We keep getting asked for wheel bearings by light trailer axle builders and the repair trade, and I want our own: a single-row tapered roller bearing, two per hub, facing each other. Plan on 500,000 a year at a factory cost under about $4 each. People pull these hubs at the roadside to regrease them. The outer ring stays pressed in the hub, but everything else has to lift out in one hand, without tools and with nothing dropping off.

It has to fit hubs and spindles already out there, to ABMA class 4. Bore is 31.750 mm (+0.013/0), outside 59.131 mm (+0.025/0), and width over the two back faces 15.875 mm (+0.20/0). The spindle's shoulder has a 3.5 mm fillet, the hub's has 1.3 mm. The hub seat is 13 mm deep, and behind its shoulder there's an open space 50 mm across and 3 mm deep. The seal starts at the inner ring's back face, so nothing may stand past that. The axle's nut leaves 0.03 to 0.13 mm of end play. Grease, seal and nut aren't ours.

Each bearing sees 4 kN radial with 1.5 kN thrust one way, and three times both over a bad bump, which mustn't dent it. The spindle bends by about 1 mrad under load. Customers want a dynamic rating of at least 32 kN. Wheels turn at up to 900 rpm, and a dragging brake can take the hub to 120 °C. We're a general metalworking firm: presswork, machining, cold forming, heat treatment and grinding in house, with regular suppliers for forgings, castings, tube, mouldings and coatings. Use whatever suits.

# The design

**What the wheel asks for**

The hub and spindle fix the bore, outside and overall width. What remains is the inside: how steep the raceways are, how many rollers there are, and what holds them when the hub comes off.

The load cases are 4 kN radial with 1.5 kN thrust in service, and 12 kN with 4.5 kN over a bump. With some end play the most loaded roller takes about 5 × 4,000 / (19 × cos 15.3°) = 1.1 kN, and 3.3 kN over the bump.

**How steep to make the raceways**

Thrust is 0.375 of the radial load. By ISO 281 it adds nothing to the equivalent load as long as 1.5 tan α is at least that, so the cup's half-angle α must be at least 14°. At 12° the equivalent load would be 0.4 × 4 + 1.88 × 1.5 = 4.4 kN instead of 4. Going far the other way thins the cup: at 25°, with the same mean raceway diameter, its front edge would be 1.1 mm thick, too little for a corner radius and a flat land. I take 15.3°, which leaves 2.3 mm at the front and 5.5 mm at the back.

The cone's raceway is at 11.6°. Both raceways and the rollers point at one apex on the axis, 88 mm behind the cup's back face. Surface speeds then match along each contact line, and the rollers roll without scrubbing at 900 rpm. The allowance for end play shifts the rollers' own apex by about 0.3 mm.

**Nineteen rollers**

Each roller is 10.8 mm long and tapers from 6.6 to 5.9 mm, on a pitch diameter of 45.2 mm. About 9.9 mm of the flank bears. The dynamic rating is 1.1 × 87 × (9.9 cos 15.3°)^(7/9) × 19^(3/4) × 6.26^(29/27), or about 36 kN.

Without a cage, 22 rollers would fit and add some 12% to the rating. We don't need that, neighbouring rollers would rub, and they would fall out at the roadside. Nineteen leaves 1.2 mm between neighbours and room for cage bars.

A straight flank would carry its load on its edges once the spindle bends. So the middle 6 mm is straight, and each end falls away by 0.01 mm before the corner radius. A tilt of 1 mrad lifts the ends by only 0.005 mm. If the straight part alone carried the most loaded roller's load, the contact stress on the cone would be 1.6 GPa, and 2.7 GPa over the bump. ISO 76 allows 4 GPa. That calls for hardened bearing steel: 100Cr6 at 61 HRC for rings and rollers.

**Stopping the rollers' slide**

The raceways differ by 3.7°, so load squeezes each roller toward its large end with up to 1.1 kN × sin 3.7° = 70 N. Something must take that while sliding. A rib on the cup would do it, but it would shut the rollers into the hub. I put the rib on the cone and leave the cup's raceway plain, so the inner unit lifts straight out.

The rib's face is ground square to the cone's raceway. The roller's large end is a sphere of R 70, which touches the rib (102.6 − 70) × sin 1.85° = 1.05 mm above the raceway. A sphere centred on the apex would touch at the very corner, where the grinding wheel needs an undercut. That undercut is 0.8 mm wide, and the contact lies about 0.3 mm outside it.

**One unit in the hand**

A small rib, 38.3 mm in diameter, stands 0.6 mm above the other end of the cone's raceway and keeps the rollers from sliding off. The cage keeps them from falling outward. Its 1 mm wall lies outside the rollers' centres, and its windows, 5.2 to 5.8 mm wide, are 0.7 to 0.8 mm narrower than the rollers.

A moulded polyamide cage would be cheap, but 120 °C is about its long-term limit. A machined brass one would stand the heat, but turning it and cutting nineteen pockets doesn't suit a $4 bearing. Soft DC01 sheet, drawn to a cone, does both jobs.

The bars are coined to a 30° slope where they meet the rollers, with 0.1 mm of play a side. Left as cut, the sheet's inner edges would stand about 0.05 mm into the rollers. The cage stands 0.5 mm clear of the cup and 0.6 mm clear of the small rib, and its own play takes less than half of that.

**Making half a million**

Both rings start as hot-forged, pierced blanks. Cut from solid bar, the cone's bore alone would turn 47% of the section into chips, and the cup's more. The blanks are turned in two chuckings, hardened in oil, ground and honed. Hence the edges rounded before hardening, and the round root of the relief beside the cone's small rib.

The rollers are cold-headed from wire in a tapered die, hardened, tumbled, then ground on flank and large end and honed. A die doesn't fill a sharp corner, so the corners are R 0.4.

The cage is blanked from strip, drawn, coined and bowed; then its windows are cut, and it is deburred and phosphated. The bars are 2.3 mm wide on the inside at their narrow end before coining, above the one and a half thicknesses that piercing wants. Our press can strike only three of the windows, so the other sixteen are broached, two at a time. The windows are cut square to the axis, which leaves their ends level. Nothing is bought in as a finished part.

**Closing the cage**

1. Sort the rollers and take nineteen of one size group.
2. Lay the cage small end down, its bars still bowed outward by 0.45 mm at that end.
3. Feed the rollers into the windows from inside.
4. Lower the cone in, small rib first. The rollers tip outward by 0.65 mm at their small ends to let it by.
5. Press the bars straight in a die. The rollers are now shut in behind the small rib.
6. Check that it turns freely and drops nothing, oil it, set it in its cup and gauge the width.

**Check against the brief**

*Fit: met.* The width is drawn at the middle of its band, 15.975 mm. Bore and outside are drawn at their lower limits, 31.750 and 59.131 mm, so grinding must aim for mid-band, 31.756 and 59.144 mm. The cone's 4 mm blend clears the 3.5 mm spindle fillet, and the cup's 1.5 mm corner clears the hub's 1.3 mm. The cup is 11.8 mm wide in a 13 mm seat. The cage reaches about 1 mm behind the cup's back face, within the 3 mm space, and its rim stays more than 2 mm short of the cone's back face. Class 4 runout is still to be measured.

*Dynamic rating: met,* about 36 kN against 32.

*Bumps: met by calculation.* The static rating is 44 × 0.866 × 19 × 9.9 × 6.26 × cos 15.3° = 43 kN, 3.6 times the 12 kN.

*Lifting out in one piece: to be tested.* I estimate that the small rib still overlaps the rollers by 0.4 mm with the cage centred, but by only half that or less when the cage sags to one side; drop tests must confirm it.

*Spindle bend, 900 rpm and 120 °C: to be tested,* on a greased hub with the end play at both limits.

*Cost: not costed.* Forged blanks, headed rollers and a sheet cage serve it. The broached windows work against it; a press that indexes the cage under one punch would remove those strokes.

One more weak spot is the undercut at the large rib. Our lathe tools don't reach under the rib, so its grinding wheel sinks the undercut after hardening. That leaves small steps in the root and uneven stock on the guide face. A form tool would be better.

design.py (build123d, millimetres) builds the pieces and their assembly, and ends with product, the parts list, where each made piece names the folder of its shop programs. Its other words: bodies: what moves as one, the first standing still; joints: a tree, each at 0 in the pose drawn; after: joints that move first; loose: taken away before the rest moves; couples: gears, screws, belts and cables; order: each copy with the way it comes from, and how far; show: about six seconds of the product at work; set: formed after fitting; planet: wheels on a carrier; part_of: the larger machine; yearly: how many are made in a year; spec: the ratings, loads, sizes and flows of such a product; turn: leaves its place by turning; aside: pushed off its place meanwhile.

FILE: design.py
from math import cos, radians, sin, sqrt, tan

from build123d import *


# Rings and cage are built about z, large end up, as they sit in the cup: z = 0 is the cup's back face.
BORE = 31.75
OUTSIDE = 59.131
WIDTH = 15.875  # assembled, back face to back face
CONE_WIDTH = 16.764
CUP_WIDTH = 11.811
END_PLAY = 0.08  # as set by the spindle's nut
BORE_BAND, OUTSIDE_BAND, WIDTH_BAND = 0.013, 0.025, 0.2  # ABMA class 4, plus only; only the width is set to the middle of its band
CONE_BACK = WIDTH + WIDTH_BAND / 2 + END_PLAY
CONE_FRONT = CONE_BACK - CONE_WIDTH
EDGE = 0.4

# Raceways, rollers and cage share one apex on the axis; a slant is a distance from it.
APEX = -88
CUP_ANGLE = 15.3
CONE_ANGLE = 11.6
ROLLER_TILT = (CUP_ANGLE + CONE_ANGLE) / 2
ROLLER_TAPER = (CUP_ANGLE - CONE_ANGLE) / 2

# Rollers
ROLLERS = 19
ROLLER_LENGTH = 10.8
LARGE_SLANT = 102.6
SMALL_SLANT = LARGE_SLANT - ROLLER_LENGTH
ROLLER_CORNER = 0.4
CROWN, CROWN_LENGTH = 0.01, 2.4  # the flank falls away in an arc toward each end, so that no edge bears
END_SPHERE = 70  # of the large end, which then bears on the rib 1.05 above the raceway, clear of the undercut
RECESS_D, RECESS_DEPTH = 2, 0.3  # in the large end
FILM = END_PLAY * sin(radians(CUP_ANGLE)) / 2  # what the end play leaves between a roller and each raceway

# Cup
CUP_BACK_CORNER = 1.5  # clears a hub fillet of 1.3
CUP_FRONT_CORNER = 0.8

# Cone
BORE_BLEND = 4  # clears a spindle fillet of 3.5
BORE_LEAD = 1
LARGE_RIB_D = 46.5
RIB_CORNER = 0.6
RIB_LEAD = 0.8  # at the top of the guide face
SMALL_RIB_D = 38.3
RELIEF_R, RELIEF_DEPTH, RELIEF_FLANK = 0.4, 0.35, 0.5  # V-shaped grinding relief with a round root, at the small rib
RUN_OUT = 0.45  # from the raceway's end to the large rib, all under the roller's corner
UNDERCUT_R, UNDERCUT_WIDTH = 0.3, 0.8  # in the corner of raceway and large rib

# Cage
SHEET = 1
CAGE_ANGLE = 14.35
RIM_Z = 13.7  # the rim is trimmed level, not square to the wall
FLANGE_Z = -1
FLANGE_BEND = 1
FLANGE_BORE = 39.5
WINDOW_LARGE, WINDOW_SMALL = 5.8, 5.2
WINDOW_CORNER = 0.3
WINDOW_PLAY = 0.15  # at each end of a roller
WINDOW_FROM, WINDOW_TO = SMALL_SLANT - WINDOW_PLAY, LARGE_SLANT + WINDOW_PLAY
BAR_SLOPE, BAR_PLAY, BAR_LAND = 30, 0.1, 0.15  # coined where the bars touch the rollers, and so far beyond
COIN_RUN = 2  # past a roller's flank the coining runs out along the axis, so that its punch can leave
BOW, BOW_AT = 0.45, 0.8  # until the cone is in, the bars are bowed out from the flange's bend; flange and large ring keep their size
RIB_PASS = 0.65  # a roller's small end tips so far outward as the small rib goes by

LEAN, HEADING, PHASE = 70.5, 18, 8
PIVOT_X, PIVOT_Z = -5.05, 26.77
LIFT = 20


def on_cone(angle, slant, out=0):
    """(r, z) at a slant on the cone of that half-angle, or standing out from it."""
    a = radians(angle)
    return slant * sin(a) + out * cos(a), APEX + slant * cos(a) - out * sin(a)


def at_height(angle, z, out=0):
    """(r, z) at the height z on the cone of that half-angle, or standing out from it."""
    a = radians(angle)
    return (z - APEX) * tan(a) + out / cos(a), z


def on_rib(r):
    """(r, z) on the large rib's guide face, which stands square to the raceway."""
    foot_r, foot_z = on_cone(CONE_ANGLE, (LARGE_SLANT - END_SPHERE) * cos(radians(ROLLER_TAPER)) + END_SPHERE + FILM)
    return r, foot_z - (r - foot_r) * tan(radians(CONE_ANGLE))


def roller_r(slant):
    return slant * tan(radians(ROLLER_TAPER)) - FILM


def roller_flank(z):
    """(r, z) on a roller's flank: straight in the middle, crowned toward both ends."""
    past = max(CROWN_LENGTH - min(z, ROLLER_LENGTH - z), 0)
    return roller_r(SMALL_SLANT + z) - CROWN * (past / (CROWN_LENGTH - ROLLER_CORNER))**2, z


def roller_end(r):
    """(r, z) on a roller's large end."""
    return r, ROLLER_LENGTH - END_SPHERE + sqrt(END_SPHERE**2 - r**2)


def pocket(k):
    """The frame of pocket k: origin at the apex, z along its roller, x outward."""
    return Rot(0, 0, k * 360 / ROLLERS) * Pos(0, 0, APEX) * Rot(0, ROLLER_TILT, 0)


def round_off(sketch, *corners):
    for point, radius in corners:
        fillet(sketch.vertices().sort_by_distance(point)[0], radius)


def make_cup():
    race_back, race_front = at_height(CUP_ANGLE, 0), at_height(CUP_ANGLE, CUP_WIDTH)
    back, front = (OUTSIDE / 2, 0), (OUTSIDE / 2, CUP_WIDTH)
    with BuildPart() as cup:
        with BuildSketch(Plane.XZ) as section:
            Polygon(race_back, back, front, race_front, align=None)
            round_off(section, (back, CUP_BACK_CORNER), (front, CUP_FRONT_CORNER), (race_back, EDGE), (race_front, EDGE))
        revolve(axis=Axis.Z)
    return cup.part


# The cone's track, from the small rib's tip to the large rib's; the small rib's face and the undercut's outer flank slope at 45 degrees.
RACE_FROM = on_cone(CONE_ANGLE, SMALL_SLANT + ROLLER_CORNER)
RACE_TO = on_cone(CONE_ANGLE, LARGE_SLANT - RUN_OUT)
SMALL_ROOT = on_cone(CONE_ANGLE, SMALL_SLANT + ROLLER_CORNER - RELIEF_FLANK, -RELIEF_DEPTH)
SMALL_TIP = (SMALL_RIB_D / 2, sum(SMALL_ROOT) - SMALL_RIB_D / 2)
RIB_FOOT = on_rib(RACE_TO[0] + UNDERCUT_WIDTH)
LARGE_ROOT = (RACE_TO[0], RIB_FOOT[1] + UNDERCUT_WIDTH)
LARGE_TIP = on_rib(LARGE_RIB_D / 2)


def make_cone():
    bore_front, bore_back = (BORE / 2, CONE_FRONT), (BORE / 2, CONE_BACK)
    front, back = (SMALL_RIB_D / 2, CONE_FRONT), (LARGE_RIB_D / 2, CONE_BACK)
    with BuildPart() as cone:
        with BuildSketch(Plane.XZ) as section:
            Polygon(bore_front, front, SMALL_TIP, SMALL_ROOT, RACE_FROM, RACE_TO, LARGE_ROOT, RIB_FOOT, LARGE_TIP, back, bore_back, align=None)
            round_off(section, (bore_back, BORE_BLEND), (bore_front, BORE_LEAD), (back, RIB_CORNER), (front, EDGE), (LARGE_TIP, RIB_LEAD))
            round_off(section, (SMALL_ROOT, RELIEF_R), (LARGE_ROOT, UNDERCUT_R))
        revolve(axis=Axis.Z)
    return cone.part


def make_roller():
    """Small end on z = 0; the large end is spherical."""
    small, large = roller_flank(0), roller_end(roller_flank(ROLLER_LENGTH)[0])
    with BuildPart() as roller:
        with BuildSketch(Plane.XZ) as section:
            with BuildLine():
                Polyline((0, ROLLER_LENGTH), (0, 0), small)
                straight = Line(roller_flank(CROWN_LENGTH), roller_flank(ROLLER_LENGTH - CROWN_LENGTH))
                TangentArc(straight @ 0, small, tangent=-(straight % 0))
                TangentArc(straight @ 1, large, tangent=straight % 1)
                RadiusArc(large, (0, ROLLER_LENGTH), -END_SPHERE)
            make_face()
            round_off(section, (small, ROLLER_CORNER), (large, ROLLER_CORNER))
        revolve(axis=Axis.Z)
        with Locations((0, 0, ROLLER_LENGTH - RECESS_DEPTH / 2)):
            Cone(RECESS_D / 2 - RECESS_DEPTH, RECESS_D / 2, RECESS_DEPTH, mode=Mode.SUBTRACT)
    return roller.part


def make_ridges(bow=()):
    """The two ridges that coin a window's bars, in its pocket's frame; bow lists (slant, how far the bars stand out there)."""
    flank_end = LARGE_SLANT - ROLLER_CORNER
    shifts = [(slant, Vector(out, 0).rotate(Axis.Z, 180 / ROLLERS)) for slant, out in bow or [(WINDOW_FROM, 0)]]
    shifts += [(flank_end, (0, 0)), (flank_end + COIN_RUN, (-COIN_RUN * sin(radians(ROLLER_TILT)), 0))]
    with BuildPart() as ridges:
        for slant, shift in shifts:
            crest = Location(shift) * Rot(0, 0, 90 - BAR_SLOPE) * Pos(roller_r(slant) + BAR_PLAY, -BAR_LAND)
            with BuildSketch(Plane.XY.offset(slant)), Locations(crest):
                Rectangle(2 * SHEET, 2 * SHEET, align=(Align.MAX, Align.MIN))
        loft(ruled=True)
        mirror(about=Plane.XZ)
    return ridges.part


# The windows are cut square to the axis, so their ends are level
SILL_Z, HEAD_Z = on_cone(CAGE_ANGLE, WINDOW_FROM, SHEET)[1], on_cone(CAGE_ANGLE, WINDOW_TO)[1]
WINDOW = [(-WINDOW_SMALL / 2, SILL_Z), (WINDOW_SMALL / 2, SILL_Z), (WINDOW_LARGE / 2, HEAD_Z), (-WINDOW_LARGE / 2, HEAD_Z)]


def make_cage():
    inner, outer = at_height(CAGE_ANGLE, FLANGE_Z + SHEET), at_height(CAGE_ANGLE, FLANGE_Z, SHEET)
    rim = at_height(CAGE_ANGLE, RIM_Z, SHEET), at_height(CAGE_ANGLE, RIM_Z)
    ridges = pocket(0) * make_ridges()
    with BuildPart() as cage:
        with BuildSketch(Plane.XZ) as section:
            Polygon((FLANGE_BORE / 2, FLANGE_Z), outer, *rim, inner, (FLANGE_BORE / 2, FLANGE_Z + SHEET), align=None)
            round_off(section, (inner, FLANGE_BEND), (outer, FLANGE_BEND + SHEET))
        revolve(axis=Axis.Z)
        with BuildSketch(Plane.YZ) as outline:
            Polygon(*WINDOW, align=None)
            fillet(outline.vertices(), WINDOW_CORNER)
        window = extrude(amount=OUTSIDE / 2, mode=Mode.PRIVATE)
        with PolarLocations(0, ROLLERS):
            add([window, *ridges.solids()], mode=Mode.SUBTRACT)
    return cage.part


pivot = Rot(0, 0, HEADING) * Pos(PIVOT_X, 0, PIVOT_Z)
leaning = pivot * Rot(0, -LEAN, 0) * Pos(-PIVOT_X, 0, -PIVOT_Z) * Rot(0, 0, PHASE)
roller_places = {k + 1: leaning * pocket(k) * Pos(0, 0, SMALL_SLANT) for k in range(ROLLERS)}

if __name__ == "__main__":
    roller = make_roller()
    assembly = Compound(children=[
        Location() * make_cup(),  # Cup-1
        leaning * make_cone(),  # Cone-1
        leaning * make_cage(),  # Cage-1
        *[place * roller for place in roller_places.values()],  # Roller
    ])


def hinge(place):
    """A hinge about the z of a place; it runs with the cone seated in the cup."""
    return {"type": "hinge", "at": list(place.position), "axis": list(Plane(place).z_dir), "after": {"seat.turn": LEAN}}


ROLLER_SPIN = sin(radians(CONE_ANGLE)) / sin(radians(ROLLER_TAPER))  # turns of a roller in its pocket, for one of the cage round the cone
outward = {n: Plane(leaning * place).x_dir for n, place in enumerate(PolarLocations(0, ROLLERS), 1)}

product = {
    "name": "Tapered roller bearing",
    "yearly": 500000,
    "part_of": "trailer wheel hub",
    "pieces": {
        "Cup": {"folder": "cup", "material": "bearing steel 100Cr6", "finish": "ground steel"},
        "Cone": {"folder": "cone", "material": "bearing steel 100Cr6", "finish": "ground steel"},
        "Roller": {"folder": "roller", "material": "bearing steel 100Cr6", "finish": "polished steel"},
        "Cage": {"folder": "cage", "material": "steel DC01", "finish": "grey phosphated steel", "set": True},
    },
    "bodies": {"cup": ["Cup-1"], "cone": ["Cone-1"], "cage": ["Cage-1"], **{f"roller {n}": [f"Roller-{n}"] for n in roller_places}},
    "joints": [
        {"name": "seat", "type": "turn-slide", "on": "cup", "moves": "cone", "at": list(pivot.position), "axis": [0, 0, 1], "about": list(Plane(pivot).y_dir),
         "range": {"slide": [0, LIFT], "turn": [0, LEAN]}, "after": {"seat.slide": LIFT}, "loose": True},
        {"name": "cage", "on": "cone", "moves": "cage", **hinge(leaning)},
        *[{"name": f"roll {n}", "on": "cage", "moves": f"roller {n}", **hinge(place)} for n, place in roller_places.items()],
    ],
    "couples": [
        {"follows": "cage", "drive": "roll 1", "ratio": 1 / ROLLER_SPIN, "between": ["Cone-1", "Roller-1"], "friction": True, "planet": True},
        *[{"follows": f"roll {n}", "drive": "roll 1", "ratio": 1, "between": [f"Roller-{n}", "Cone-1"], "friction": True, "planet": True}
          for n in range(2, ROLLERS + 1)],
    ],
    "order": [
        {"put": ["Cup-1"]},
        {"group": "cone assembly", "steps": [
            {"put": ["Cage-1"]},  # its bars bowed; they are pressed straight once the cone is in
            *[{"put": [f"Roller-{n}"], "from": list(-way), "travel": 8} for n, way in outward.items()],
            {"put": ["Cone-1"], "from": list(Plane(leaning).z_dir), "travel": LIFT, "aside": {f"Roller-{n}": list(way * RIB_PASS) for n, way in outward.items()}},
        ]},
        {"put": ["@cone assembly"], "from": [0, 0, 1], "travel": LIFT},
    ],
    "show": [
        {"move": {"seat.slide": LIFT}, "seconds": 1},
        {"move": {"seat.turn": LEAN}, "seconds": 1.5},
        {"move": {"seat.slide": 0, "roll 1": 540}, "seconds": 1.5},
        {"move": {"roll 1": 2160}, "seconds": 2, "steady": True},
    ],
    "spec": {"grams": 180, "loads": [{"on": "Cone-1", "newtons": 4000, "way": list(-Plane(leaning).x_dir)}]},
}
